We keep losing orders from car-parts plants that want one machine for two jobs: shifting castings between machine tools, and arc welding brackets. Please design a six-axis industrial robot arm for them. We expect to sell about 400 a year. It has to carry 30 kg, gripper or torch included, with the load's centre of gravity up to 100 mm in front of the tool flange and 100 mm off its centre. I want at least 1,450 mm from the turning axis to the wrist centre, over at least 270° of floor. The three big joints should do 100°/s or better and the wrist joints 150°/s. It should come back to a taught point within 0.3 mm. Keep it under 600 kg so that a small forklift can place it.

It bolts to the floor plates the plants already have, with four M20 anchors on a 500 mm square. Tools follow ISO 9409-1-80-6-M8. Our cabinet drives six servo axes at 200 V and gives 24 V. The air is full of grinding dust, spatter and the odd splash, so IP54, and anything hanging outside gets torn off. If the power fails it must hold its load and still know where it is afterwards, and somebody beside the arm must be able to free a trapped person. The plants do their own repairs on the spot.

Aim for a factory cost of 28,000 dollars without the cabinet. We have machining, grinding, gear cutting, sheet metal, paint and assembly here, and the usual foundries, forges, moulders, heat treaters, platers and drive suppliers within a day's drive.

**Design reasoning**

**What the load asks of each joint**

The worst static case is the arm stretched level. With links of 700 and 750 mm, 150 mm from wrist centre to flange and 100 mm of overhang, the load alone puts 30 × 9.81 × 1.70 = 500 N m on the shoulder. With the arm's own estimated weight, this becomes about 1,350 N m. The elbow sees about 520 N m: 300 from the load, the rest from forearm and wrist. Bend and roll see about 86 N m, the flange 30.

The waist lifts nothing, but it swings about 220 kg m² at full stretch (30 × 1.85² + 14 × 1.65² + 18 × 1.45² + 60 × 0.85², with estimated link masses).

**Where the motors sit**

A parallelogram would keep the elbow motor low, but its rod runs outside, where fixtures catch it, and it limits the elbow's swing. The elbow motor and reducer weigh about 19 kg, which costs the shoulder 19 × 9.81 × 0.7 = 130 N m. I accept that and put them on the elbow axis.

The wrist motors could sit at the wrist. The bend and flange motors weigh 6.2 kg together and would add 6.2 × 9.81 × 0.75 = 46 N m at the elbow, its whole margin. They would also take cables through the joints nearest the spatter. All three wrist motors therefore stand behind the elbow, where they help to balance the forearm, and drive through three nested shafts. The price is more gears and seals.

**Waist: motor on the axis, cables beside it**

A hollow reducer would pass the cables through the centre, but its motor would need another gear pair. I put a 2.5 kW motor straight on a 156:1 cycloidal reducer and take the cables down a tube 140 mm off the axis, through an arc slot in the base's deck. The motor gives 8.0 × 155 × 0.8 = 990 N m continuously. At the 3,000 N m peak the stretched arm and the motor's rotor reach full speed in about 0.2 s. A crossed roller bearing of 350 mm bore carries the tipping load.

The slot leaves one beam between reducer and wall, 78 mm deep. I estimate 46 MPa nominal in it at peak torque.

Half a degree past ±150°, an aluminium cup meets a steel block. Arm and rotor hold about 630 J; at an estimated crush force of 36 kN that is 18 mm, half the cup's 36 mm hollow. The guide tube then still clears the slot's end. With the motor still pushing at its peak the crush is 630 / (36,000 − 3,000 / 0.23) = 0.027 m and the tube strikes, so the cup must be stiffer.

**Shoulder and elbow: held on both sides**

Each joint has its reducer on the right and a ball bearing on a hollow steel trunnion on the left. The harness passes through the trunnion. The reducer alone places the joint sideways; the other bearing floats.

The shoulder uses the waist's reducer size at 201:1, so two joints share one frame, which serves the cost aim. Its 3.5 kW motor lies in the arm's tail as a counterweight and drives through a mitre pair: 11.1 × 200 × 0.8 × 0.97 = 1,720 N m. The reducer's 1,600 N m is the limit, against 1,350 needed. In the closed trunk of the upper arm, 212 mm wide with walls of about 10 mm, the 3,600 N m peak gives only about 10 MPa. The open fork, whose right prong alone takes the elbow's torque, is still to be worked out.

The elbow's 1.5 kW motor gives 4.8 × 145 × 0.8 = 560 N m against 520.

**A wrist with its gears before its reducers**

Roll and flange run through 22:30:38 spur trains, then 80:1 strain-wave reducers. Bend has a 2:1 bevel pair and a 50:1 reducer. The ratings are 150, 125 and 80 N m for roll, bend and flange. The reducers come last, so they divide the gears' play. Two spur meshes with 0.2 mm each at 22.5 mm radius leave 0.4 / 22.5 / 100 × 150 = 0.03 mm at the flange.

One cheek carries the bend drum, with its drive line 90 mm above the roll axis. Each bevel gear is set by a ground shim. Lip seals keep grease in the gear rooms.

**Materials and processes at 400 a year**

Dies for castings of this size would not pay back at 400 a year, so the housings are sand cast and machined only at their fits. That asks for draft, even walls and openings that carry the cores. The mass limit leaves room for iron where weight does no harm: ductile iron for base, turntable and turret. From the upper arm to the outer wrist the castings are aluminium A356, because every kilogram there loads the shoulder. The short inner wrist is ductile iron, which keeps its bearing fits when warm.

Shafts are turned and ground alloy steel. Spur gears are hobbed and case-hardened, with unground flanks. Clamp rings and hatches are laser-cut; flanges and trunnions are turned from C45. Gaskets are die-cut and the cable tray is vacuum formed. Motors, reducers, bearings, seals and bevel gears are bought.

**Cables that wind instead of dragging**

Twelve leads, two to a motor, make a 30 mm bundle. Under the deck it lies as a flat spiral of 1.5 turns that winds and unwinds with the waist. At the elbow, 0.87 m of free bundle takes ±150° of twist, or 172° a metre. Nothing electric goes beyond the elbow housing. Two sockets and an earth screw at the base's rear connect the cabinet.

Every motor has an absolute encoder, backed by a battery, and a brake that 24 V releases. The elbow's brake holds 10 × 145 = 1,450 N m. Six release buttons beside the sockets free one axis each, once the cabinet's key switch is turned.

**Assembly and repair**

The waist is built into the base first, then the turret goes on. The upper arm is lowered between the shoulder housings, and reducer and trunnion go in from the sides. Elbow, forearm and wrist are built on a bench and lowered into the fork as one. The harness and most covers come last.

The elbow motor is the most enclosed. With the forearm slung, its input gear comes out under the prong's cover, and the motor leaves through a 172 × 138 mm window under the housing. The forearm stays in the fork.

**Check against the brief**

The model that follows has neither a battery nor a pulse circuit for the brake buttons, and no way inside for the tool's lines. Its release waits for the first two and for the buyer's answer on the lines.

- Load of 30 kg with its overhang: met on rated torque at the shoulder (1,600 against 1,350 N m) and the wrist. To be tested at the elbow, where 560 against 520 N m leaves only 7% and the link masses are estimates; a heavier forearm needs a stronger motor.
- Reach: met, 150 + 700 + √(750² + 140²) = 1,613 mm against 1,450.
- Floor covered: met, 300° against 270°.
- Speed: met, 120°/s on the big joints, 180°/s or more at the wrist. The shoulder's motor then turns at 120 / 6 × 200 = 4,000 rpm of 4,500, the flange's at 240 / 6 × 138 = 5,500 of 6,000.
- Return within 0.3 mm: to be tested.
- Mass under 600 kg: met on an estimate of 500 kg; to be weighed.
- Floor bolts, tool face and 200 V supply: met, by four 24 mm holes on a 500 mm square, six M8 on an 80 mm circle and 200 V motors. Whether the cabinet gives up to 15 A an axis, and 35 A at peak, must be asked.
- IP54: to be tested. Shafts have lip seals and covers have gaskets, except the wrist's drum cover, which still needs a sealant.
- Nothing hanging outside: met for the arm's own harness, which runs inside from the base's sockets upward. Missed for a gripper's or torch's lines, which find no room in the waist's cable tube and no way through the wrist, and must run outside. Would the buyer accept them in a tough sleeve held close to the arm? If not, the waist must be redesigned with a wider cable way and the wrist with a hollow centre, at a higher cost.
- Holding the load and keeping the position through a power cut: to be tested. Brakes and the encoder battery are there for it.
- Freeing a trapped person: missed during a power cut, because the release buttons need the cabinet's 24 V and its key switch. To be tested with the power on. A charged 24 V battery in the base, with its own guarded switch, must feed the buttons during a cut. They must open every brake but the waist's in short pulses, to be tested at full load, so that the arm doesn't drop on the person. The battery's place, its charger, the changeover from the cabinet's supply and the pulse circuit have to be worked out. A sign under the buttons tells the helper to sling the arm first if the person is under it.
- Repair on the spot: to be tested on all six motors and the harness, whose waist loop is reached only through the socket plate's 280 × 72 mm window.
- Cost: not costed; quotes and shop hours must be set against the 28,000 dollars before release. Sand castings, the shared reducer size and bought bevel gears serve it.

Weak spots: the cup's crush force is only calculated. The worst corner of the base's beam may see about 130 MPa if the waist bearing takes no share, which would be high for grey iron. If it cracked, the waist would lose its drive and brake, so the base is ductile iron, like the turret, which costs more. The corner's stress must still be measured at peak torque. Rolling and bending drag the later wrist axes round slightly, by the gears' fixed ratios, and the controller must be set to turn them back.

design.py (build123d, millimetres) builds the pieces and their assembly, and ends with product, the parts list, where each made piece names the folder of its shop programs. Part 1 of 5:

FILE: design.py
import math
from collections import defaultdict, namedtuple
from functools import cache

from build123d import *


# ---------------------------------------------------------------- axes and pose
SHOULDER_OUT, SHOULDER_UP = 150, 850
UPPER_ARM, FOREARM_LENGTH, ELBOW_OFFSET, TOOL_FACE = 700, 750, 140, 150
LEAN, DROOP, ROLL, BEND = 53, 33, -30, 29

WORLD = Location()
UPPER = Pos(0, -SHOULDER_OUT, SHOULDER_UP) * Rot(-LEAN, 0, 0)  # Z runs up the arm
ELBOW = UPPER * Pos(0, 0, UPPER_ARM) * Rot(LEAN + DROOP, 0, 0)  # the forearm points to -Y
FOREARM = ELBOW * Pos(0, -FOREARM_LENGTH, ELBOW_OFFSET) * Rot(0, ROLL, 0)  # origin at the wrist centre, Z is the bend axis
WRIST = FOREARM * Rot(0, 0, BEND)  # the flange points to -Y

# The six sides of a piece; on each, z points out of the piece.
TOP = Plane.XY
BOTTOM = Plane((0, 0, 0), (1, 0, 0), (0, 0, -1))
RIGHT = Plane((0, 0, 0), (0, 1, 0), (1, 0, 0))
LEFT = Plane((0, 0, 0), (0, -1, 0), (-1, 0, 0))
FRONT = Plane((0, 0, 0), (1, 0, 0), (0, -1, 0))
REAR = Plane((0, 0, 0), (-1, 0, 0), (0, 1, 0))
KEY_SIDE = Plane((0, 0, 0), (0, 0, 1), (1, 0, 0))  # a shaft's right side, with x along the shaft

# ---------------------------------------------------------------- shop standards
STOCK, DRAFT, LEAD_IN, PRINT = 3, 1.5, 0.5, 20  # PRINT: how far a core stands out into the sand
SLIP, PILOT_PLAY, TIGHT = 0.04, 0.02, 0.01  # off a loose seat's diameter; off a pilot's (H7/h7); on a pressed journal's (k5), or off a sliding one's (g5)
BOND, NIP = 0.03, 0.3  # a seat's play for retaining compound; the gap under a clamp ring, more than a bearing's width may fall short
END_PLAY, FLOAT = 0.1, 1  # along the axis: of a bearing that places its shaft, and of one that floats
GASKET, GASKET_SQUEEZED, FOAM, FOAM_SQUEEZED = 1, 0.8, 3, 2  # nitrile where a stiff ring of screws presses it, closed-cell foam under the light covers
DRILL_POINT = 140
EDGE_BREAK = 0.4  # the cut edges that a hand meets are broken so far in the programs, or tumbled
Metric = namedtuple("Metric", "pitch core clear head key counterbore")
METRIC = {3: Metric(0.5, 2.5, 3.4, 5.5, 2.5, 6.5), 4: Metric(0.7, 3.3, 4.5, 7, 3, 8), 5: Metric(0.8, 4.2, 5.5, 8.5, 4, 10), 6: Metric(1, 5, 6.6, 10, 5, 11),
          8: Metric(1.25, 6.8, 9, 13, 6, 15), 10: Metric(1.5, 8.5, 11, 16, 8, 18), 12: Metric(1.75, 10.2, 13.5, 18, 10, 20), 16: Metric(2, 14, 17.5, 24, 14, 26)}
Key = namedtuple("Key", "width height length in_shaft in_hub")  # DIN 6885 A
# The thin tubes take smaller keys than solid shafts of their size, and their hubs are broached to suit
SMALL_KEY, ROLL_KEY, MAIN_KEY = Key(3, 3, 8, 1.8, 1.4), Key(5, 5, 10, 3, 2.3), Key(8, 7, 22, 4, 3.3)
# On the 10 mm shafts each hub is pressed or bonded, and its key alone would bear the bend's peak of 4.3 N m at 65 MPa, and its rated torque at 29
ROD, LONG_KEY, MOTOR_KEY, QUILL_KEY = 10, Key(3, 3, 14, 1.8, 1.4), Key(5, 5, 20, 3, 2.3), Key(6, 6, 20, 3.5, 2.8)
Clip = namedtuple("Clip", "d groove thick band lug")
CLIP_10, CLIP_20, CLIP_32 = Clip(10, 9.6, 1, 1.8, 3.3), Clip(20, 19, 1.2, 2.6, 4), Clip(32, 30.3, 1.5, 3.6, 5.2)  # DIN 471
CLIP_24 = Clip(24, 25.2, 1.2, 2.6, 4.4)  # DIN 472
CLIP_15, CLIP_38, CLIP_47 = Clip(15, 14.4, 1.2, 1.75, 0), Clip(38, 36.8, 1.5, 2.3, 0), Clip(47, 48.2, 1.5, 2.3, 0)  # snap rings SW and SB, where lugs would rub
Clamp = namedtuple("Clamp", "wide high long spacing seat")  # DIN 3015-1, groups 3 and 5
SMALL_CLAMP, LARGE_CLAMP = Clamp(50, 36, 30, 33, 25), Clamp(71, 58, 30, 52, 34)
WAIST_BUNDLE, ELBOW_BUNDLE = 30, 22  # the harness of twelve leads, and of eight

# ---------------------------------------------------------------- bought drives
# Each bolt ring holds by friction five times its joint's rated torque, and twice its peak.
Cycloid = namedtuple("Cycloid", "length carrier case flange flange_from flange_to case_circle case_screw case_count output_circle output_screw output_count screw_seat input_from shaft_end")
MAIN_REDUCER = Cycloid(104, 160, 200, 238, 46, 72, 219, 10, 12, 130, 12, 16, 90, -4, 28)  # RV-160N
ELBOW_REDUCER = Cycloid(70, 120, 152, 183, 26, 44, 168, 8, 12, 92, 10, 12, 59, -19, -44)  # RV-60N
Wave = namedtuple("Wave", "length flange thick case_circle case_screw case_count output output_circle output_count bore")
WAVE_32 = Wave(44, 138, 14, 124, 5, 12, 104, 68, 12, 50)
WAVE_25 = Wave(38, 107, 12, 96, 4, 10, 82, 64, 6, 36)
Plug = namedtuple("Plug", "thread axis outlet")
LARGE_PLUG, MEDIUM_PLUG, SMALL_PLUG, SIGNAL_PLUG = Plug(40, 30, 36), Plug(23, 21, 22), Plug(17, 17, 18), Plug(12, 17, 18)
Servo = namedtuple("Servo", "square flange pilot pilot_high circle screw shaft shaft_long key plug brake_d encoder_d stator brake encoder")
WAIST_MOTOR = Servo(130, 14, 110, 5, 145, 8, 24, 58, MAIN_KEY, LARGE_PLUG, 108, 70, 120, 38, 32)
SHOULDER_MOTOR = WAIST_MOTOR._replace(stator=170)
# The elbow's motor has a flat encoder and a hollow shaft, whose floor lies behind the flange's face: the reducer's input gear plugs into it
ELBOW_MOTOR = WAIST_MOTOR._replace(stator=82, brake=34, encoder_d=56, encoder=20, shaft=19, shaft_long=-20, key=QUILL_KEY, plug=MEDIUM_PLUG)
WRIST_MOTOR = Servo(80, 8, 70, 3, 90, 6, 16, 40, MOTOR_KEY, SMALL_PLUG, 72, 56, 74, 26, 20)
BEND_MOTOR, FLANGE_MOTOR = WRIST_MOTOR._replace(shaft_long=30), WRIST_MOTOR._replace(stator=60)
Bearing = namedtuple("Bearing", "bore outside width")
WAIST_BEARING, RING_BEARING, INPUT_BEARING = Bearing(350, 400, 20), Bearing(100, 125, 13), Bearing(25, 52, 20.6)
# No bearing is pressed on both rings: the other ring slides (H7 or g5) or is bonded.
housed = lambda bearing: bearing.outside - TIGHT * (2 if bearing.outside > 50 else 1)  # N7
B6807, B6804, B6803, B6802, B6901, B6900 = Bearing(35, 47, 7), Bearing(20, 32, 7), Bearing(17, 26, 5), Bearing(15, 24, 5), Bearing(12, 24, 6), Bearing(10, 22, 6)
CHEEK_NEEDLES, STEADY_NEEDLES, THRUST_NEEDLES = Bearing(12, 16, 10), Bearing(10, 14, 14), Bearing(12, 26, 5.75)
ROD_SEAL, JOURNAL_SEAL, SHAFT_SEAL, CASE_SEAL = Bearing(10, 14, 3), Bearing(20, 26, 4), Bearing(22, 28, 4), Bearing(37, 47, 4)
# Each of the wrist's bevel gears lies on a ground shim that is chosen to put it within 0.02 of its mounting distance;
# others leave the cross shaft, the cheek shaft, the swivel shaft and the bend wheel 0.02 to 0.05 of end play. All are drawn at their middle size
SETTING = 1
ROD_SHIM, PINION_SHIM, WHEEL_SHIM, THRUST_SHIM = Bearing(10, 13.5, SETTING), Bearing(20, 23.5, SETTING), Bearing(30, 40, SETTING), Bearing(12, 22, 0.2)
CLIP_SHIM, NECK_SHIM = Bearing(15, 18, SETTING), Bearing(12, 15, SETTING)
shim_name = lambda size: f"Shim {size.bore}" + f"x{size.outside}" * (size == NECK_SHIM)
Bevel = namedtuple("Bevel", "module teeth mate face front back hub boss bore key")  # front and back: from the cones' apex
SHOULDER_MITRE = Bevel(2.5, 25, 25, 13, 25, 68, 50, 31, 24, MAIN_KEY)
WRIST_MITRE = Bevel(1.5, 20, 20, 6, 12, 27, 20, 13, ROD, LONG_KEY)
BEND_PINION = Bevel(2, 20, 40, 12, 30, 53, 27, 23, 20, SMALL_KEY)
BEND_WHEEL = Bevel(2, 40, 20, 12, 18, 27, 60, 40, 30, SMALL_KEY)
Spur = namedtuple("Spur", "module teeth width")
MOTOR_PINION, SHAFT_WHEEL, TRANSFER = Spur(1.5, 22, 12), Spur(1.5, 38, 12), Spur(1.5, 30, 10)  # small, to keep the teeth under 10 m/s; idlers span the rest
PRESSURE_ANGLE, BACKLASH = 20, 0.1


# ---------------------------------------------------------------- drawing aids
def polar(radius, angle):
    return radius * math.cos(math.radians(angle)), radius * math.sin(math.radians(angle))


def bolt_circle(diameter, count, first=0, at=(0, 0)):
    return [(at[0] + x, at[1] + y) for x, y in (polar(diameter / 2, first + 360 * k / count) for k in range(count))]


def both_sides(*points):
    return [(side * x, y) for x, y in points for side in (1, -1)]


def reversed_x(points):
    """The same outline seen from the other side."""
    return [(-x, *rest) for x, *rest in points[::-1]]


def rectangle(x0, x1, y0, y1, radius=0):
    return [(x0, y0, radius), (x1, y0, radius), (x1, y1, radius), (x0, y1, radius)]


def ridged(half, low, high, low_radius, high_radius, draft=DRAFT):
    """A rounded box whose top and bottom fall away from the parting at x = 0."""
    fall = half * math.tan(math.radians(draft))
    return [(0, low, 0), (half, low + fall, low_radius), (half, high - fall, high_radius), (0, high, 0), (-half, high - fall, high_radius), (-half, low + fall, low_radius)]


def round_end(centre, radius, first, last, count):
    """Corners whose roundings join into one arc."""
    step = (last - first) / count
    return [(centre[0] + x, centre[1] + y, radius) for x, y in (polar(radius / math.cos(math.radians(step / 2)), first + step * (k + 0.5)) for k in range(count))]


def turns(points):
    """Each corner of an anticlockwise outline: its place, the ways in and out, the angle turned and its radius."""
    for before, here, after in zip(points[-1:] + points[:-1], points, points[1:] + points[:1]):
        spot = Vector(*here[:2])
        into, out = (spot - Vector(*before[:2])).normalized(), (Vector(*after[:2]) - spot).normalized()
        yield spot, into, out, math.atan2(into.cross(out).Z, into.dot(out)), here[2] if len(here) > 2 else 0


def inset(points, distance):
    moved = []
    for spot, into, out, angle, radius in turns(points):
        new = spot + Vector(0, 0, 1).cross(into + out).normalized() * (distance / math.cos(angle / 2))
        moved.append((new.X, new.Y, max(radius - distance * (1 if angle > 0 else -1), 2) if radius else 0))
    return moved


def roundings(points):
    """Start, middle and end of each corner's arc."""
    for spot, into, out, angle, radius in turns(points):
        run = radius * math.tan(abs(angle) / 2)
        middle = spot + (out - into).normalized() * (radius / math.cos(angle / 2) - radius) if radius else spot
        yield spot - into * run, middle, spot + out * run


def outline(points, z=0, side=TOP):
    arcs = [[side.from_local_coords(p + Vector(0, 0, z)) for p in arc] for arc in roundings(points)]
    edges = []
    for (start, middle, end), (following, _, _) in zip(arcs, arcs[1:] + arcs[:1]):
        if (end - start).length > 1e-4:
            edges.append(Edge.make_three_point_arc(start, middle, end))
        if (following - end).length > 1e-4:
            edges.append(Edge.make_line(end, following))
    return Wire(edges)


def edges_at(shape, side, z):
    return [e for e in shape.edges() if all(abs(side.to_local_coords(e @ t).Z - z) < 1e-3 for t in (0, 0.4, 1))]


def prism(points, z0, z1, side=TOP, draft=0, edge=0):
    """An outline drawn from z0 to z1, narrowing by the draft, with the far edge rounded."""
    if draft:
        solid = Solid.make_loft([outline(points, z0, side), outline(inset(points, abs(z1 - z0) * math.tan(math.radians(draft))), z1, side)], True)
    else:
        solid = Solid.extrude(Face(outline(points, z0, side)), side.z_dir * (z1 - z0))
    return solid.fillet(edge, edges_at(solid, side, z1)) if edge else solid


def spun(profile, side=TOP, at=(0, 0)):
    """An anticlockwise (radius, z) outline turned about the side's z."""
    centre = side.from_local_coords((*at, 0))
    return Solid.revolve(Face(outline(profile, 0, Plane(centre, side.x_dir, -side.y_dir))), 360, Axis(centre, side.z_dir))


def disc(d, z0, z1, side=TOP, at=(0, 0), draft=0, edge=0):
    far = d / 2 - abs(z1 - z0) * math.tan(math.radians(draft))
    profile = [(0, z0), (d / 2, z0), (far, z1, edge), (0, z1)]
    return spun(profile if z1 > z0 else profile[::-1], side, at)


def ring(inner, outer, z0, z1, side=TOP):
    return spun(rectangle(inner / 2, outer / 2, z0, z1), side)


def place(frame, side=TOP, z=0, at=(0, 0), turn=0):
    return frame * side.location * Pos(*at, z) * Rot(0, 0, turn)


def point(frame, *xyz):
    return tuple((frame * Pos(*xyz)).position)


def way(frame, side=TOP):
    return tuple(Plane(frame * side.location).z_dir)


# ---------------------------------------------------------------- machined features
Skim = namedtuple("Skim", "floor")  # the whole side is faced
Bore = namedtuple("Bore", "d floor top at seat", defaults=((0, 0), False))  # a seat is finished to H7 and has a lead-in
Land = namedtuple("Land", "inner outer floor top at seat", defaults=((0, 0), False))  # a ring cut round a spigot
Pocket = namedtuple("Pocket", "points floor top")
Slot = namedtuple("Slot", "points floor top")  # a cored opening whose walls are milled
Groove = namedtuple("Groove", "d floor top at")  # in a bore
Rebate = namedtuple("Rebate", "points floor top width")  # a step round the outside of an outline
Holes = namedtuple("Holes", "d points top depth tap thread counterbore sunk countersink ream", defaults=(0, 0, 0, 0, 0, False))


def tapped(size, points, top, grip):
    pitch = METRIC[size].pitch
    return Holes(METRIC[size].core, points, top, round(grip + 4 * pitch, 1), size, round(grip + 2 * pitch, 1))


def clear(size, points, top, depth, sunk=0):
    return Holes(METRIC[size].clear, points, top, depth + 1, counterbore=METRIC[size].counterbore if sunk else 0, sunk=sunk)


def countersunk(size, points, top, depth):
    return Holes(METRIC[size].clear, points, top, depth + 1, countersink=round(2.24 * size, 1))


def reamed(d, points, top, depth):
    return Holes(d, points, top, depth, ream=True)


DOWEL_RUN = 1  # how much longer than wide a dowel's slot is


def hole_and_slot(d, points, top, depth):
    """For a pair of dowels: a reamed hole places the piece, and a slot that points at the hole clocks it, so their distance may scatter."""
    hole, (x, y) = points
    wide, long = (d + PILOT_PLAY) / 2, (d + DOWEL_RUN) / 2
    half_x, half_y = (long, wide) if hole[1] == y else (wide, long)
    return reamed(d, [hole], top, depth), Pocket(rectangle(x - half_x, x + half_x, y - half_y, y + half_y, wide), top - depth, top + 0.5)


PLUG_THREAD, PLUG_SEAT = 10, 16  # screw plugs M10 x 1


def plug_hole(at, top, depth, sunk=1.5):
    return Holes(PLUG_THREAD - 1, [at], top, depth + 4, PLUG_THREAD, depth + 2, PLUG_SEAT if sunk else 0, sunk)


def port(at, top, wall=7):
    """A thread for a taper plug, which ends flush."""
    return plug_hole(at, top, wall + 1, 0)


def clip_groove(clip, z, at=(0, 0)):
    return Groove(clip.groove, z - END_PLAY / 2, z + clip.thick + END_PLAY / 2, at)


def zero_mark(at, top):
    """One of two dimples that line up when a joint stands at zero."""
    return Holes(3, [at], top, 1.5)


def hole_profile(h):
    mouth = h.top + STOCK
    steps = [(0, h.top - h.depth - h.d / 2 / math.tan(math.radians(DRILL_POINT / 2))), (h.d / 2, h.top - h.depth)]
    if h.tap:
        steps += [(h.d / 2, h.top - h.thread), (h.tap / 2, h.top - h.thread)]
    if h.counterbore:
        steps += [(steps[-1][0], h.top - h.sunk), (h.counterbore / 2, h.top - h.sunk)]
    if h.countersink:
        steps += [(h.d / 2, h.top - (h.countersink - h.d) / 2), (h.countersink / 2 + 1, h.top + 1)]
    return steps + [(steps[-1][0], mouth), (0, mouth)]


def cutters(side, cut):
    """What one feature takes away."""
    if isinstance(cut, Skim):
        return [prism(rectangle(-1000, 1000, -1000, 1000), cut.floor, cut.floor + 30, side)]
    if isinstance(cut, Bore):
        r = cut.d / 2
        mouth = [(r, cut.top - LEAD_IN), (r + LEAD_IN + 0.2, cut.top + 0.2), (0, cut.top + 0.2)] if cut.seat else [(r, cut.top), (0, cut.top)]
        return [spun([(0, cut.floor), (r, cut.floor), *mouth], side, cut.at)]
    if isinstance(cut, Land):
        r = cut.inner / 2
        nose = [(r - LEAD_IN - 0.2, cut.top + 0.2), (r, cut.top - LEAD_IN)] if cut.seat else [(r, cut.top + 0.2)]
        return [spun([(r, cut.floor), (cut.outer / 2, cut.floor), (cut.outer / 2, cut.top + 0.2), *nose], side, cut.at)]
    if isinstance(cut, Groove):
        return [disc(cut.d, cut.floor, cut.top, side, cut.at)]
    if isinstance(cut, (Pocket, Slot)):
        return [prism(cut.points, cut.floor, cut.top, side)]
    if isinstance(cut, Rebate):
        return [prism(inset(cut.points, -cut.width), cut.floor, cut.top + 1, side) - prism(cut.points, cut.floor - 1, cut.top + 2, side)]
    return [spun(hole_profile(cut), side, at) for at in cut.points]


def machine(sides):
    """Cuts the features of each side out of the part that is being built."""
    for side, cuts in sides:
        for cut in cuts:
            add(cutters(side, cut), mode=Mode.SUBTRACT)


def rib_side(angle):
    """A side that faces outward at an angle round Z."""
    x, y = polar(1, angle)
    return Plane((0, 0, 0), (-y, x, 0), (x, y, 0))


# ---------------------------------------------------------------- turned pieces, gears
Turned = namedtuple("Turned", "start outside inside edge clips", defaults=((), LEAD_IN, ()))  # steps of (diameter, z at which it ends); clips: (size, z)


def turned_profile(piece):
    """The half section, with each outside corner chamfered; a step too low for that is a short cone."""
    def stairs(steps):
        starts = [piece.start] + [z for _, z in steps]
        return [p for (d, z), z0 in zip(steps, starts) for p in ((d / 2, z0), (d / 2, z))]

    corners = stairs(piece.outside) + stairs(piece.inside or [(0, piece.outside[-1][1])])[::-1]
    profile = []
    for k, (spot, into, out, angle, _) in enumerate(turns(corners)):
        sides = (-into, corners[k - 1]), (out, corners[(k + 1) % len(corners)])
        ends = [spot + way * piece.edge for way, neighbour in sides if math.dist(corners[k], neighbour) > 1.6 * piece.edge]
        profile += [(p.X, p.Y) for p in (ends if angle > 0 and spot.X > 0 else [spot])]
    return profile


def key_outline(key, z):
    return rectangle(z - key.length / 2, z + key.length / 2, -key.width / 2, key.width / 2, key.width / 2)


def keyseats(key, *seats):
    """Keyseats on a shaft's +X side, each given by the shaft's diameter and the key's middle."""
    return [(KEY_SIDE, [Pocket(key_outline(key, z), d / 2 - key.in_shaft, d / 2 + 0.5) for d, z in seats])]


def keyway(key, bore, z0, z1):
    return prism(rectangle(0, bore / 2 + key.in_hub, -key.width / 2, key.width / 2), z0, z1)


def half_tooth(module, teeth, radius):
    """Half the angle that an involute tooth spans at a radius."""
    pitch, pressure = module * teeth / 2, math.radians(PRESSURE_ANGLE)
    roll = math.acos(min(1, pitch * math.cos(pressure) / radius))
    return (math.pi * module / 2 - BACKLASH) / (2 * pitch) + math.tan(pressure) - pressure - math.tan(roll) + roll


def gap_section(module, teeth, laid):
    """The gap between two teeth; laid puts each of its points into space."""
    radii = [module * (teeth / 2 + k) for k in (-1.25, -0.8, -0.4, 0, 0.5, 1.15)]
    points = [polar(r, 180 / teeth - math.degrees(half_tooth(module, teeth, r))) for r in radii]
    flank, other = [laid(x, y) for x, y in points], [laid(x, -y) for x, y in points]
    return Wire([Edge.make_spline(flank), Edge.make_line(flank[-1], other[-1]), Edge.make_spline(other[::-1]), Edge.make_line(other[0], flank[0])])


def between_teeth(gap, teeth):
    return [gap.rotate(Axis.Z, 360 * (k + 0.5) / teeth) for k in range(teeth)]


def tooth_gaps(gear):
    return between_teeth(Solid.extrude(Face(gap_section(gear.module, gear.teeth, lambda x, y: Vector(x, y, -0.2))), (0, 0, gear.width + 0.4)), gear.teeth)


def tip_diameter(gear):
    return gear.module * (gear.teeth + 2)


def in_mesh(driver, gear, follower, mate):
    """The follower's place, turned until its teeth mesh with the driver's, and the turns it makes for one of the driver's."""
    a, b = Plane(driver), Plane(follower)
    if isinstance(gear, Bevel):
        contact = a.origin + (a.z_dir * mate.teeth + b.z_dir * gear.teeth) * (gear.module / 2)
    else:
        contact = a.origin + (b.origin - a.origin) * (gear.teeth / (gear.teeth + mate.teeth))
    sense = math.copysign(1, a.z_dir.cross(contact - a.origin).dot(b.z_dir.cross(contact - b.origin)))
    on_a, on_b = (math.degrees(math.atan2(p.Y, p.X)) for p in (a.to_local_coords(contact), b.to_local_coords(contact)))
    turn = math.remainder(on_b + sense * (180 - on_a * gear.teeth) / mate.teeth, 360 / mate.teeth)
    return follower * Rot(0, 0, turn), sense * gear.teeth / mate.teeth


def case_holes(reducer):
    return bolt_circle(reducer.case_circle, reducer.case_count, 180 / reducer.case_count)


def output_holes(reducer, first=0):
    return bolt_circle(reducer.output_circle, reducer.output_count, 180 / reducer.output_count if isinstance(reducer, Cycloid) else first)


def motor_holes(motor, at=(0, 0)):
    return bolt_circle(motor.circle, 4, 45, at)


def clamp_holes(clamp):
    return both_sides((clamp.spacing / 2, 0))


def flat_piece(points, thickness, holes=(), windows=()):
    """A piece cut from sheet: an outline or a diameter, round holes as (diameter, places), and windows."""
    with BuildPart() as piece:
        with BuildSketch():
            add(Face(outline(points))) if isinstance(points, list) else Circle(points / 2)
            for d, places in holes:
                with Locations(*places):
                    Circle(d / 2, mode=Mode.SUBTRACT)
            for window in windows:
                add(Face(outline(window)), mode=Mode.SUBTRACT)
        extrude(amount=thickness)
    return piece.part


# ================================================================ base and waist
FOOT, FOOT_HIGH, ANCHOR_SQUARE = 570, 28, 500
BASE_WIDE, BASE_CORNER, BASE_SHOULDER, BASE_WALL = 524, 95, 200, 14
BASE_RING, BASE_TOP, BASE_FLARE = 486, 255, 17
DECK_TOP, DECK_UNDER, DECK_BOSS, SHIM = 166, 146, 130, 1.8
EARTH_AT, SOCKET_BOSS = (110, 271), 133  # the screw for the cabinet's second earth conductor, on the socket plate's boss
# A web under the deck faces the socket plate's window. It carries the earth bar, the brake terminals and the fixed clamp of the harness
WEB, WEB_FACE, WEB_THICK = rectangle(-80, 90, 42, DECK_UNDER + 1, 6), 186, 12
Strip = namedtuple("Strip", "ways wide high at")
EARTH_BAR, BRAKE_TERMINALS, WAY_PITCH, STRIP_FOOT, LOOP_CLAMP_AT = Strip(7, 12, 14, (35, 107)), Strip(10, 20, 20, (35, 54)), 7, 12, (-60, 80)
GUIDE_RADIUS, GUIDE_TUBE, GUIDE_BORE, GUIDE_SEAT = 140, 38, 34, 36
GUIDE_AT, SLOT_RADIUS, SLOT_WIDE = (-GUIDE_RADIUS, 0), GUIDE_RADIUS + 0.5, 42
BRIDGE_ANGLE, BRIDGE_HALF, BRIDGE_TOP = 24, 70, 205  # a deep beam between the slot's ends takes the reducer's torque to the wall
BRIDGE_HOLLOW = [(110, -10), (150, -10, 20), (190, -44, 20), (FOOT, -44), (FOOT, 44), (190, 44, 20), (150, 10, 20), (110, 10)]  # cored down its middle
INLET_AT, INLET_WALL, BEARING_NIPPLE = (0, 111), 259.5, rib_side(105)  # grease for the waist's reducer and bearing
FLOOR_PLATE, FLOOR_RECESS, SHEET = 440, 8, 2
SOCKET_FACE, SOCKET_HIGH = 282, 80  # the socket plate at the rear
RACE_SEAT, BASE_RIM = BASE_TOP - WAIST_BEARING.width, BASE_TOP - NIP
CLAMP_THICK, INNER_CLAMP_THICK = 14.5, 7.5  # ground flat
EYE_SCREW, EYE_SEAT, STOP_HIGH = 16, 212, 75
ANCHORS = both_sides((ANCHOR_SQUARE / 2, ANCHOR_SQUARE / 2), (ANCHOR_SQUARE / 2, -ANCHOR_SQUARE / 2))
FIXTURE_HOLES = both_sides((272, 215), (272, -215))  # for the fixture's screws
DRAIN_HOLES = bolt_circle(352, 4, 45)
EYES = bolt_circle(560, 2, 45)
CLAMP_HOLES = bolt_circle(452, 12, -90)[1:]
INNER_CLAMP_HOLES = bolt_circle(336, 12, 15)
STOP_HALF, STOP_OUT, STOP_PIN, STOP_PIN_SUNK = 32.5, 230, 16, 30
STOP_BOSS = rectangle(-46, 46, -257, -225, 10)
STOP_HOLES = both_sides((20, -STOP_OUT))
CAP_HOLES = bolt_circle(MAIN_REDUCER.case_circle, 6)
FLOOR_HOLES = bolt_circle(420, 8, 22.5)
SOCKET_HALF = 156
SOCKET_PLATE = rectangle(-SOCKET_HALF, SOCKET_HALF, -49, 49, 8)
SOCKET_WINDOW = rectangle(16 - SOCKET_HALF, SOCKET_HALF - 16, -36, 36, 10)
SOCKET_PLATE_HOLES = [(k * (SOCKET_HALF - 8) / 2, y) for y in (42.5, -42.5) for k in range(-2, 3)]


def square(side, radius):
    return rectangle(-side / 2, side / 2, -side / 2, side / 2, radius)


def raised(points, by):
    return [(x, y + by, *rest) for x, y, *rest in points]


def shifted(points, at):
    return [(at[0] + x, at[1] + y) for x, y in points]


def strip_holes(strip):
    return both_sides(((strip.ways * WAY_PITCH + STRIP_FOOT) / 2, 0))


def arc_slot(width):
    first, last = BRIDGE_ANGLE, 360 - BRIDGE_ANGLE
    return [*round_end((0, 0), SLOT_RADIUS + width / 2, first, last, 6), *round_end(polar(SLOT_RADIUS, last), width / 2, last, last + 180, 2),
            *round_end((0, 0), SLOT_RADIUS - width / 2, last, first, 6), *round_end(polar(SLOT_RADIUS, first), width / 2, first + 180, first + 360, 2)]


def base_body(wall, bottom):
    """The flared body: a rounded square whose shoulders run in to the bearing ring."""
    plan = inset(square(BASE_WIDE, BASE_CORNER), wall)
    eaves = inset(plan, (BASE_SHOULDER - FOOT_HIGH) * math.tan(math.radians(DRAFT)))
    neck = square(BASE_RING + 4 - 2 * wall, BASE_RING / 2 - wall)
    return Solid.make_loft([outline(plan, bottom), outline(eaves, BASE_SHOULDER - wall / 2), outline(neck, RACE_SEAT - wall)], True)


@cache
def base_outside():
    with BuildPart() as body:
        add(prism(square(FOOT, 30), -STOCK, FOOT_HIGH, draft=DRAFT, edge=5))
        add(base_body(0, FOOT_HIGH - 4))
        fillet(body.edges(Select.NEW), BASE_FLARE)
        add(disc(BASE_RING, RACE_SEAT - 10, BASE_RIM + STOCK, draft=DRAFT))
        add([disc(44, BASE_SHOULDER - 20, EYE_SEAT + 12, at=at, draft=3) for at in EYES])
        add(prism(rectangle(-SOCKET_HALF - 4, SOCKET_HALF + 4, 230, SOCKET_FACE, 4), FOOT_HIGH - 4, SOCKET_BOSS))
        add(prism(STOP_BOSS, BASE_SHOULDER - 6, BASE_RIM + STOCK, draft=DRAFT))
    return body.part


@cache
def base_room():
    """Two chambers, joined by the reducer's bore and the arc slot for the cables."""
    with BuildPart() as room:
        add(base_body(BASE_WALL, FOOT_HIGH))
        add(prism(square(FOOT, 0), DECK_UNDER, DECK_TOP - STOCK), mode=Mode.SUBTRACT)
        add(disc(MAIN_REDUCER.flange + 4, DECK_BOSS - STOCK, DECK_TOP + STOCK), mode=Mode.SUBTRACT)
        add(prism(square(FOOT, 0), RACE_SEAT - 22, BASE_TOP), mode=Mode.SUBTRACT)
        add([disc(50, BASE_SHOULDER - 28, BASE_TOP, at=at) for at in EYES], mode=Mode.SUBTRACT)
        add(prism(rectangle(80, FOOT / 2, -BRIDGE_HALF, BRIDGE_HALF), DECK_BOSS - STOCK, RACE_SEAT) - disc(MAIN_REDUCER.flange + 8, DECK_TOP + STOCK, RACE_SEAT)
            - prism(BRIDGE_HOLLOW, DECK_TOP + STOCK, RACE_SEAT), mode=Mode.SUBTRACT)
        add(prism(WEB, WEB_FACE - WEB_THICK, WEB_FACE, REAR), mode=Mode.SUBTRACT)
        add(prism(arc_slot(SLOT_WIDE - 2 * STOCK), DECK_BOSS - 10, BRIDGE_TOP + 10))
        add(disc(MAIN_REDUCER.case - 2 * STOCK, DECK_BOSS - 10, DECK_TOP + 10))
        add(disc(FLOOR_PLATE - 40, FOOT_HIGH + 1, -30, draft=2))
        add(disc(WAIST_BEARING.outside - 18, BRIDGE_TOP, BASE_TOP + 30, draft=1))
        add(prism(raised(SOCKET_WINDOW, SOCKET_HIGH), 225, SOCKET_FACE + 1, REAR))
    return room.part


NIPPLE_AT = (0, RACE_SEAT + WAIST_BEARING.width / 2)  # opposite the groove in the outer ring
ANCHOR_HOLES = Holes(24, ANCHORS, FOOT_HIGH + 12, FOOT_HIGH + 17, counterbore=42, sunk=14)  # for M20 anchors
BASE_JIG = [(TOP, [ANCHOR_HOLES, Holes(8.5, FIXTURE_HOLES, FOOT_HIGH, FOOT_HIGH + 5), Holes(8.5, DRAIN_HOLES, DECK_TOP, 24), tapped(6, [EARTH_AT], SOCKET_BOSS, 9)]),
            (REAR, [tapped(5, raised(SOCKET_PLATE_HOLES, SOCKET_HIGH), SOCKET_FACE, 9), tapped(6, shifted([p[::-1] for p in clamp_holes(LARGE_CLAMP)], LOOP_CLAMP_AT), WEB_FACE, WEB_THICK),
                    *(tapped(5, shifted(strip_holes(strip), strip.at), WEB_FACE, WEB_THICK) for strip in (EARTH_BAR, BRAKE_TERMINALS))]),
            (RIGHT, [port(INLET_AT, INLET_WALL, BASE_WALL)]), (BEARING_NIPPLE, [tapped(6, [NIPPLE_AT], BASE_RING / 2, 6)._replace(depth=(BASE_RING - WAIST_BEARING.outside) / 2 + STOCK + 1)])]
BASE_SIDES = [(BOTTOM, [Skim(0), Bore(FLOOR_PLATE + 2, -FLOOR_RECESS, 0), Bore(MAIN_REDUCER.flange + 6, -DECK_BOSS, -DECK_BOSS + STOCK + 1),
                        tapped(5, FLOOR_HOLES, -FLOOR_RECESS, 8), tapped(5, CAP_HOLES, -DECK_BOSS, 10)]),
              (TOP, [Skim(BASE_RIM), Bore(WAIST_BEARING.outside + SLIP, RACE_SEAT, BASE_RIM, seat=True), Bore(WAIST_BEARING.outside - 14, RACE_SEAT - 24, RACE_SEAT),
                     Bore(MAIN_REDUCER.flange + 6, DECK_TOP - SHIM, DECK_TOP + STOCK + 1), Bore(MAIN_REDUCER.case, DECK_BOSS - 1, DECK_TOP - SHIM, seat=True),
                     *(Bore(46, EYE_SEAT, BASE_TOP - 20, at) for at in EYES),
                     ANCHOR_HOLES._replace(depth=0), tapped(EYE_SCREW, EYES, EYE_SEAT, 27), tapped(10, case_holes(MAIN_REDUCER), DECK_TOP - SHIM, 22),
                     tapped(12, STOP_HOLES, BASE_TOP, 24), reamed(STOP_PIN, [(0, -STOP_OUT)], BASE_TOP, STOP_PIN_SUNK + 2), tapped(8, CLAMP_HOLES, BASE_TOP, 19),
                     Slot(arc_slot(SLOT_WIDE), DECK_BOSS - STOCK - 1, BRIDGE_TOP + 1)])]


def casting(outside, room, *sides):
    with BuildPart() as piece:
        add(outside)
        if room:
            add(room, mode=Mode.SUBTRACT)
        for group in sides:
            machine(group)
    return piece.part


def make_base():
    return casting(base_outside(), base_room(), BASE_JIG, BASE_SIDES)


# Ground to suit, so that the reducer and the waist bearing carry the turntable at one height
WAIST_SHIM = dict(points=MAIN_REDUCER.flange - 2, thickness=SHIM, holes=[(MAIN_REDUCER.case + 1, [(0, 0)]), (METRIC[10].clear, case_holes(MAIN_REDUCER))])


def make_waist_shim():
    return flat_piece(**WAIST_SHIM)


CLAMP_RADIUS, CLAMP_TAB = BASE_RING / 2 - 2, (-41, -250, 5)  # the tab lies under the stop block
OUTER_CLAMP = dict(points=[polar(CLAMP_RADIUS, -80), *round_end((0, 0), CLAMP_RADIUS, -80, 260, 5), polar(CLAMP_RADIUS, 260), CLAMP_TAB, *reversed_x([CLAMP_TAB])],
                   thickness=CLAMP_THICK, holes=[(WAIST_BEARING.outside - 16, [(0, 0)])])
OUTER_CLAMP_SIDES = [(TOP, [clear(8, CLAMP_HOLES, CLAMP_THICK, CLAMP_THICK, 8.5), clear(12, STOP_HOLES, CLAMP_THICK, CLAMP_THICK),
                            reamed(STOP_PIN, [(0, -STOP_OUT)], CLAMP_THICK, CLAMP_THICK + 2)])]


def make_outer_clamp_ring():
    with BuildPart() as clamp:
        add(flat_piece(**OUTER_CLAMP))
        machine(OUTER_CLAMP_SIDES)
    return clamp.part


INNER_CLAMP = dict(points=WAIST_BEARING.bore + 16, thickness=INNER_CLAMP_THICK, holes=[(321, [(0, 0)])])
INNER_CLAMP_JIG = [(TOP, [clear(6, INNER_CLAMP_HOLES, INNER_CLAMP_THICK, INNER_CLAMP_THICK)])]


def make_inner_clamp_ring():
    with BuildPart() as clamp:
        add(flat_piece(**INNER_CLAMP))
        machine(INNER_CLAMP_JIG)
    return clamp.part


STOP_BLOCK = rectangle(-STOP_HALF, STOP_HALF, -246, -216)
STOP_SIDES = [(TOP, [Skim(STOP_HIGH), clear(12, STOP_HOLES, STOP_HIGH, STOP_HIGH, 13), zero_mark((0, -221), STOP_HIGH)]),
              (BOTTOM, [reamed(STOP_PIN, [(0, STOP_OUT)], 0, 28)])]  # a hardened dowel through the clamp ring takes the blow; it is shut in between two blind holes


def make_stop_block():
    with BuildPart() as block:
        add(prism(STOP_BLOCK, 0, STOP_HIGH))
        machine(STOP_SIDES)
    return block.part


CAP_THICK, CAP_INLET_AT = 6, (88, 0)  # the grease line lies where the cable support never passes
GREASE_CAP = dict(points=MAIN_REDUCER.flange - 2, thickness=CAP_THICK)  # closes the waist reducer's grease room
GREASE_CAP_JIG = [(TOP, [countersunk(5, CAP_HOLES, CAP_THICK, CAP_THICK), tapped(6, [(0, 0)], CAP_THICK, CAP_THICK), port(CAP_INLET_AT, CAP_THICK, CAP_THICK)])]


def make_grease_cap():
    with BuildPart() as cap:
        add(flat_piece(**GREASE_CAP))
        machine(GREASE_CAP_JIG)
    return cap.part


FLOOR_COVER = dict(points=FLOOR_PLATE, thickness=SHEET, holes=[(METRIC[5].clear, FLOOR_HOLES)])
FLOOR_SEAL = dict(FLOOR_COVER, thickness=FOAM, holes=[*FLOOR_COVER["holes"], (FLOOR_PLATE - 38, [(0, 0)])])


def make_floor_plate():
    return flat_piece(**FLOOR_COVER)


def make_floor_gasket():
    return flat_piece(**FLOOR_SEAL)


# The harness's loop slides in a smooth dish on the floor plate, whose rim keeps it off the cast iron
TRAY, TRAY_HIGH, TRAY_RIM, TRAY_WALL, TRAY_FLOOR = 366, 26, 394, 1.8, FLOOR_RECESS - FOAM_SQUEEZED
TRAY_INSIDE = [(0, TRAY_WALL), (TRAY / 2 - 3, TRAY_WALL, 10), (TRAY / 2 + 3, TRAY_HIGH, 7), (TRAY_RIM / 2, TRAY_HIGH)]


def make_cable_tray():
    (_, floor), (foot, _, foot_radius), (lip, top, lip_radius), (rim, _) = TRAY_INSIDE
    out = TRAY_WALL * math.tan(math.atan2(top - floor, lip - foot) / 2)
    with BuildPart() as tray:
        add(spun([(0, 0), (foot + out, 0, foot_radius + TRAY_WALL), (lip + out, top - TRAY_WALL, lip_radius - TRAY_WALL), (rim, top - TRAY_WALL), *TRAY_INSIDE[::-1]]))
    return tray.part


POWER_SOCKET, SIGNAL_SOCKET, BATTERY_HOLDER = (44, (60, 0)), (32, (-2, 0)), (30, (118, 0))  # thread and place
BOARD_AT, BOARD_SIZE, BOARD_THICK, STANDOFF = (-90, 0), (84, 62), 1.6, 12
BOARD_HOLES = both_sides((37, 26), (37, -26))
BUTTONS, BUTTON_HIGH = [(x, y) for y in (14, -2) for x in (-22, 0, 22)], 8.5
on_board = lambda points: [(BOARD_AT[0] + x, BOARD_AT[1] + y) for x, y in points]
SOCKET_PANEL = dict(points=SOCKET_PLATE, thickness=SHEET, holes=[(METRIC[5].clear, SOCKET_PLATE_HOLES), (4.2, on_board(BOARD_HOLES)), (13, on_board(BUTTONS)),
                    *((d + 0.5, [at]) for d, at in (POWER_SOCKET, SIGNAL_SOCKET, BATTERY_HOLDER))])
SOCKET_SEAL = dict(points=SOCKET_PLATE, thickness=GASKET, holes=[(METRIC[5].clear, SOCKET_PLATE_HOLES)], windows=[SOCKET_WINDOW])
BUTTON_SEAL = dict(points=rectangle(-34, 34, -15, 27, 4), thickness=GASKET)  # stuck behind the finger holes; the buttons end 0.5 short of it
RELEASE_SIGN, SIGN_AT = dict(points=rectangle(-55, 55, -12, 12, 3), thickness=1), (BOARD_AT[0], -24)  # under the finger holes, clear of the plate's screws
BOARD = dict(points=rectangle(-BOARD_SIZE[0] / 2, BOARD_SIZE[0] / 2, -BOARD_SIZE[1] / 2, BOARD_SIZE[1] / 2), thickness=BOARD_THICK, holes=[(3.2, BOARD_HOLES)])


def make_socket_plate():
    return flat_piece(**SOCKET_PANEL)


def make_socket_gasket():
    return flat_piece(**SOCKET_SEAL)


def make_button_membrane():
    return flat_piece(**BUTTON_SEAL)


def make_brake_board():
    return flat_piece(**BOARD)


def make_release_sign():
    return flat_piece(**RELEASE_SIGN)


# The cable support carries the moving clamp of the harness. It turns in a flanged bronze bush on a shoulder screw under the waist axis, and stands on a thrust washer;
# the guide tube takes it round, and a snap ring keeps it on the tube. Its neck passes the grease elbow
PIVOT, PIVOT_LONG, PIVOT_BUSH, BUSH_FLANGE, PIVOT_WASHER = 8, 12, Bearing(8, 12, 10), Bearing(8, 16, 2), Bearing(8, 16, 1.5)
PIVOT_HEAD = DECK_BOSS - CAP_THICK - PIVOT_LONG
SUPPORT_THICK, SUPPORT_UNDER, SUPPORT_CLAMP_AT = 6, PIVOT_HEAD + PIVOT_WASHER.width + BUSH_FLANGE.width, (-50, 0)
SUPPORT_SIDE = [(-38, 36, 6), (-62, 36, 6), (-72, 18, 8), (-108, 18, 8), (-120, 27, 8)]
SUPPORT = dict(points=[*round_end((0, 0), 15, -70, 70, 2), *SUPPORT_SIDE, *round_end(GUIDE_AT, 27, 90, 270, 2), *((x, -y, r) for x, y, r in SUPPORT_SIDE[::-1])],
               thickness=SUPPORT_THICK, holes=[(GUIDE_TUBE + 0.6, [GUIDE_AT])])
SUPPORT_JIG = [(TOP, [reamed(PIVOT_BUSH.outside, [(0, 0)], SUPPORT_THICK, SUPPORT_THICK + 2),
                      tapped(6, shifted([p[::-1] for p in clamp_holes(LARGE_CLAMP)], SUPPORT_CLAMP_AT), SUPPORT_THICK, SUPPORT_THICK)])]


def make_cable_support():
    with BuildPart() as support:
        add(flat_piece(**SUPPORT))
        machine(SUPPORT_JIG)
    return support.part


# ---------------------------------------------------------------- turntable
NECK, NECK_UNDER, NECK_TOP, NECK_WALL = 428, 273, 428, 14
WAIST_FACE, WAIST_MOTOR_FACE, NECK_FLOOR = RACE_SEAT + 3, 268, 262
PAD_FROM = 148
HAUNCH_FOOT, HAUNCH_TOP = 162, 174  # radii of the haunch that carries the neck's full wall round the step over the waist bearing
# Half a degree past each end of the waist's range, an aluminium cup on a lug meets the stop block squarely, and crumples at about 36 kN (45 at first).
# The arm at full reach, load and speed has 630 J with its rotor, and stops in 18 mm or 4.4 degrees, 2 before the guide tube would meet its slot's end. The cup is then renewed
WAIST_RANGE, LUG_WIDE, LUG_FROM, LUG_REACH, LUG_DRAFT = 150, 24, 176, 248, 1
LUG_ANGLE, BUMPER_UP, BUMPER_LONG, BUMPER_FLOOR = 180 - WAIST_RANGE - 0.5, 298, 40, 4
BUMPER = Turned(0, [(30, BUMPER_LONG)])
BUMPER_SIDES = [(TOP, [Bore(26.5, BUMPER_FLOOR, BUMPER_LONG), clear(6, [(0, 0)], BUMPER_FLOOR, BUMPER_FLOOR)])]
BUMPERS = [Rot(0, 0, side * LUG_ANGLE) * Pos(side * (STOP_HALF + BUMPER_LONG), STOP_OUT, BUMPER_UP) * Rot(0, -side * (90 + LUG_DRAFT), 0) for side in (1, -1)]
OUTLET_RADIUS, OUTLET_AT, OUTLET_WALL = 74, (0, 305), 211  # spent grease leaves beside the motor, and through a line to the neck's rear
TURRET_HOLES = both_sides((40, 186), (96, 166), (40, -186), (96, -166))
TURRET_DOWELS = [(0, 186), (0, -186)]
NECK_DRAINS = bolt_circle(240, 4, 45)
NECK_HOLES, NECK_HOLE_HIGH = (-105, -58), 375  # blind threads for the transport lock: angles round the neck
GUIDE_CLIP = (CLIP_38, SUPPORT_UNDER - NIP - CLIP_38.thick)
GUIDE = Turned(SUPPORT_UNDER - 4, [(GUIDE_TUBE, RACE_SEAT + 4), (GUIDE_SEAT - SLIP, NECK_FLOOR)], [(GUIDE_BORE, NECK_FLOOR)], clips=[GUIDE_CLIP])


@cache
def turntable_outside():
    """The neck, with the bearing's spigot under it and two stop lugs at the rear."""
    r, spigot = NECK / 2, WAIST_BEARING.bore / 2 + STOCK
    with BuildPart() as neck:
        add(spun([(0, RACE_SEAT - STOCK), (spigot, RACE_SEAT - STOCK), (spigot + 1, BASE_TOP - STOCK), (spigot + 8, BASE_TOP - STOCK), (spigot + 9, NECK_UNDER - STOCK, 3),
                  (r - 3, NECK_UNDER - STOCK), (r, NECK_TOP + STOCK), (0, NECK_TOP + STOCK)]))
        for side in (1, -1):
            lug = rectangle(*sorted(side * (STOP_HALF + BUMPER_LONG + x) for x in (0, LUG_WIDE)), LUG_FROM, LUG_REACH, 3)
            top = inset(lug, (BUMPER_UP - NECK_TOP - STOCK) * math.tan(math.radians(LUG_DRAFT)))
            add(prism(top, NECK_TOP + STOCK, NECK_UNDER + 8, draft=LUG_DRAFT).rotate(Axis.Z, side * LUG_ANGLE))
    return neck.part


@cache
def turntable_room():
    r = NECK / 2 - NECK_WALL
    with BuildPart() as room:
        add(spun([(0, WAIST_MOTOR_FACE + STOCK), (86, WAIST_MOTOR_FACE + STOCK), (98, NECK_FLOOR, 5), (HAUNCH_FOOT, NECK_FLOOR, 5),
                  (HAUNCH_TOP, NECK_UNDER + NECK_WALL, 8), (r - 3, NECK_UNDER + NECK_WALL, 6), (r - 1, NECK_TOP + 30), (0, NECK_TOP + 30)]))
        add([prism(rectangle(-r, r, *sorted((side * PAD_FROM, side * NECK))), NECK_TOP - 28, NECK_TOP + 31) for side in (1, -1)], mode=Mode.SUBTRACT)
        add([disc(30, r + 4, r - 14, rib_side(angle), (0, NECK_HOLE_HIGH), 5, 4) for angle in NECK_HOLES], mode=Mode.SUBTRACT)
        add(disc(60, WAIST_MOTOR_FACE + 10, RACE_SEAT - 30, draft=2))
    return room.part


TURNTABLE_JIG = [(TOP, [Holes(8.5, NECK_DRAINS, NECK_FLOOR, 34)]), (REAR, [port(OUTLET_AT, OUTLET_WALL, NECK_WALL)]), (FRONT, [zero_mark((0, 351), NECK / 2 - 2)]),
                 *((Plane(at), [tapped(6, [(0, 0)], 0, 12)]) for at in BUMPERS),
                 *((rib_side(angle), [tapped(10, [(0, NECK_HOLE_HIGH)], NECK / 2, 15)]) for angle in NECK_HOLES)]

TURNTABLE_SIDES = [(TOP, [Skim(NECK_TOP), Bore(180, WAIST_MOTOR_FACE, WAIST_MOTOR_FACE + STOCK + 1), Bore(WAIST_MOTOR.pilot, WAIST_MOTOR_FACE - 6, WAIST_MOTOR_FACE, seat=True),
                          tapped(8, motor_holes(WAIST_MOTOR), WAIST_MOTOR_FACE, 16), tapped(12, TURRET_HOLES, NECK_TOP, 28), reamed(10, TURRET_DOWELS, NECK_TOP, 14),
                          port((0, OUTLET_RADIUS), WAIST_MOTOR_FACE)._replace(depth=WAIST_MOTOR_FACE - WAIST_FACE + 1)]),
                   (BOTTOM, [Land(300, 362, -RACE_SEAT - NIP, -RACE_SEAT + STOCK), Bore(184, -RACE_SEAT, -RACE_SEAT + STOCK + 1), Land(WAIST_BEARING.bore + 16, NECK + 4, -NECK_UNDER, -BASE_TOP + STOCK + 1),
                             Land(WAIST_BEARING.bore - PILOT_PLAY, 394, -BASE_TOP, -RACE_SEAT - NIP, seat=True), Bore(MAIN_REDUCER.carrier, -WAIST_FACE, -RACE_SEAT, seat=True),
                             Bore(GUIDE_TUBE + 6, -RACE_SEAT - 4, -RACE_SEAT + STOCK + 1, GUIDE_AT), Bore(GUIDE_SEAT, -NECK_FLOOR - 3, -RACE_SEAT - 4, GUIDE_AT, True),
                             Pocket(rectangle(-3.5, 3.5, -OUTLET_RADIUS, -25, 3.5), -WAIST_FACE - 4, -WAIST_FACE + 1), tapped(12, output_holes(MAIN_REDUCER), -WAIST_FACE, 20), tapped(6, INNER_CLAMP_HOLES, -RACE_SEAT, 12)])]


def make_turntable():
    return casting(turntable_outside(), turntable_room(), TURNTABLE_JIG, TURNTABLE_SIDES)


def turned_piece(piece, *sides):
    with BuildPart() as part:
        add(spun(turned_profile(piece)))
        for clip, z in piece.clips:
            add(ring(clip.groove, clip.d + 1, *clip_groove(clip, z)[1:3]), mode=Mode.SUBTRACT)
        for group in sides:
            machine(group)
    return part.part


def make_guide_tube():
    return turned_piece(GUIDE)


def make_stop_buffer():
    return turned_piece(BUMPER, BUMPER_SIDES)


# ================================================================ turret and shoulder
# Sections of the turret: height, front, back, half width, front and back corner radii.
TURRET_ROWS = [(NECK_TOP - 2, -238, 216, 215, 150, 205), (520, -237, 213, 212, 140, 195), (620, -236, 198, 204, 122, 165), (710, -234, 160, 195, 100, 125),
               (790, -230, 84, 187, 80, 85), (865, -222, -28, 180, 62, 60)]
TURRET_WALL, SLOT_HALF, SLOT_FLOOR = 13, 118, 466
DRUM, DRUM_FACE, DRUM_ROOM = 280, 188, 242
SHOULDER_AT, SHOULDER_AT_LEFT = (-SHOULDER_OUT, SHOULDER_UP), (SHOULDER_OUT, SHOULDER_UP)
SHOULDER_FACE, TRUNNION_FACE = 98, 105  # where reducer and trunnion meet the arm
SHOULDER_SEAT = SHOULDER_FACE + MAIN_REDUCER.flange_from
TRUNNION_LONG, TRUNNION_COLLAR, TRUNNION_BORE = 34, 4, 64
# The trunnions' bearings slide in their seats, and stay off the floors: the reducer alone places each joint along its axis.
TRUNNION_HOLES = bolt_circle(82, 8, 22.5)
SHOULDER_RACE = TRUNNION_FACE + TRUNNION_LONG - TRUNNION_COLLAR - FLOAT
SHOULDER_COVER_HOLES = bolt_circle(257, 6)
HATCH, HATCH_HOLES = rectangle(-100, 100, -135, 135, 12), both_sides((90, 125), (90, 0), (90, -125))
HATCH_WINDOW = inset(HATCH, 20)
TURRET_TOOLING = bolt_circle(176, 12, 15, SHOULDER_AT_LEFT)  # the fixture's screws go through these, and they are plugged after
# Threads for the mastering gauge in the right cheek, each square to its face: the side, the place, and the face there
GAUGE_HOLES = [(FRONT, (136, 838), 289), (rib_side(-66), (33.5, 720), 258.8)]


def turret_section(row, wall):
    _, front, back, half, front_r, back_r = row
    return inset(ridged(half, front, back, front_r, back_r), wall)


def turret_column(wall=0):
    return Solid.make_loft([outline(turret_section(row, wall), row[0]) for row in TURRET_ROWS])


def shoulder_drum(side, at):
    r = DRUM / 2
    return spun([(0, SLOT_HALF), (r, SLOT_HALF, 8), (r - 2, DRUM_FACE + STOCK), (0, DRUM_FACE + STOCK)], side, at)


@cache
def turret_outside():
    """A column that flows up into the two shoulder housings, slotted for the arm's tail."""
    with BuildPart() as turret:
        add(turret_column())
        add(prism(rectangle(-SLOT_HALF, SLOT_HALF, SLOT_FLOOR, 1100, 12), -400, 400, FRONT), mode=Mode.SUBTRACT)
        add([shoulder_drum(RIGHT, SHOULDER_AT), shoulder_drum(LEFT, SHOULDER_AT_LEFT)])
        fillet([e for e in turret.edges(Select.NEW).filter_by(GeomType.BSPLINE) if e.center().Y < -SHOULDER_OUT and e.length > 50], 10)
    return turret.part


@cache
def turret_room():
    """Hollow cheeks; the left one leads the harness up to the shoulder."""
    wall = SLOT_HALF + TURRET_WALL
    with BuildPart() as room:
        add([turret_column(TURRET_WALL), prism(turret_section(TURRET_ROWS[0], TURRET_WALL + 1), NECK_TOP, NECK_TOP - PRINT)])
        add(prism(rectangle(-wall, wall, SLOT_FLOOR - TURRET_WALL, 1100, 20), -400, 400, FRONT), mode=Mode.SUBTRACT)
        add([prism(rectangle(-wall + 4, wall - 4, *sorted((side * PAD_FROM, side * 300))), NECK_TOP - 2 * PRINT, SLOT_FLOOR) for side in (1, -1)], mode=Mode.SUBTRACT)
        add(ring(NECK - 2 * NECK_WALL, 700, NECK_TOP - 2 * PRINT, NECK_TOP + TURRET_WALL), mode=Mode.SUBTRACT)
        add([disc(DRUM - 8, wall - 2, 250, RIGHT, SHOULDER_AT), *(disc(20, DRUM_FACE - 22, 250, LEFT, at) for at in shifted(SHOULDER_COVER_HOLES, SHOULDER_AT_LEFT))], mode=Mode.SUBTRACT)
        add(prism(rectangle(-300, 300, -300, 300), SHOULDER_UP, 1100), mode=Mode.SUBTRACT)
        add(prism(HATCH_WINDOW, SLOT_FLOOR - 20, SLOT_FLOOR + 1))
        add([disc(MAIN_REDUCER.case - 2 * STOCK, SLOT_HALF - 1, DRUM_FACE, RIGHT, SHOULDER_AT), disc(DRUM_ROOM + 3, SHOULDER_SEAT + STOCK, DRUM_FACE + 30, RIGHT, SHOULDER_AT, 1)])
        add([disc(RING_BEARING.outside - 12, SLOT_HALF - 1, DRUM_FACE, LEFT, SHOULDER_AT_LEFT), disc(DRUM_ROOM - 4, SHOULDER_RACE + 2, DRUM_FACE + 30, LEFT, SHOULDER_AT_LEFT, 1)])
    return room.part


TURRET_JIG = [(LEFT, [Holes(8.5, TURRET_TOOLING, SHOULDER_RACE + 2, 20)]),
              (TOP, [countersunk(12, TURRET_HOLES, SLOT_FLOOR, SLOT_FLOOR - NECK_TOP + 2 * STOCK), tapped(5, HATCH_HOLES, SLOT_FLOOR, 13),
                     zero_mark((-SLOT_HALF - 10, -SHOULDER_OUT), SHOULDER_UP + DRUM / 2)]),
              (FRONT, [tapped(12, [(0, 446)], 238, 14), tapped(10, both_sides((112, 446)), 232, 18)]),  # for the transport brackets
              *((side, [tapped(6, [at], face, 6)]) for side, at, face in GAUGE_HOLES)]
TURRET_SIDES = [(BOTTOM, [Skim(-NECK_TOP), *hole_and_slot(10, TURRET_DOWELS, -NECK_TOP, 14)]),
                (RIGHT, [Bore(DRUM + 2, DRUM_FACE, DRUM_FACE + 10, SHOULDER_AT), Bore(DRUM_ROOM - 1, SHOULDER_SEAT, SHOULDER_SEAT + STOCK + 1, SHOULDER_AT), Bore(MAIN_REDUCER.case, SLOT_HALF - 1, SHOULDER_SEAT, SHOULDER_AT, True),
                         tapped(10, shifted(case_holes(MAIN_REDUCER), SHOULDER_AT), SHOULDER_SEAT, 26), tapped(6, shifted(SHOULDER_COVER_HOLES, SHOULDER_AT), DRUM_FACE, 12)]),
                (LEFT, [Bore(DRUM + 2, DRUM_FACE, DRUM_FACE + 10, SHOULDER_AT_LEFT), Bore(150, SHOULDER_RACE, SHOULDER_RACE + 3, SHOULDER_AT_LEFT), Bore(RING_BEARING.outside, SHOULDER_RACE - RING_BEARING.width, SHOULDER_RACE, SHOULDER_AT_LEFT, True),
                        Bore(RING_BEARING.outside - 8, SLOT_HALF - 1, SHOULDER_RACE - RING_BEARING.width, SHOULDER_AT_LEFT), tapped(6, shifted(SHOULDER_COVER_HOLES, SHOULDER_AT_LEFT), DRUM_FACE, 12)])]


def make_turret():
    return casting(turret_outside(), turret_room(), TURRET_JIG, TURRET_SIDES)


HATCH_PLATE = dict(points=HATCH, thickness=SHEET, holes=[(METRIC[5].clear, HATCH_HOLES)])  # over the waist motor
HATCH_SEAL = dict(HATCH_PLATE, thickness=FOAM, windows=[HATCH_WINDOW])


def make_hatch():
    return flat_piece(**HATCH_PLATE)


def make_hatch_gasket():
    return flat_piece(**HATCH_SEAL)


Dome = namedtuple("Dome", "d bore rim high holes screw seat")
SHOULDER_COVER = Dome(DRUM - 4, DRUM_ROOM - 2, 13, 26, SHOULDER_COVER_HOLES, 6, 7.2)
DOME_WALL = 6


def dome_outside(dome):
    r = dome.d / 2
    return spun([(0, -STOCK), (r, -STOCK), (r - 1, dome.rim, 6), (0.74 * r, dome.high - 2, 60), (0, dome.high)])
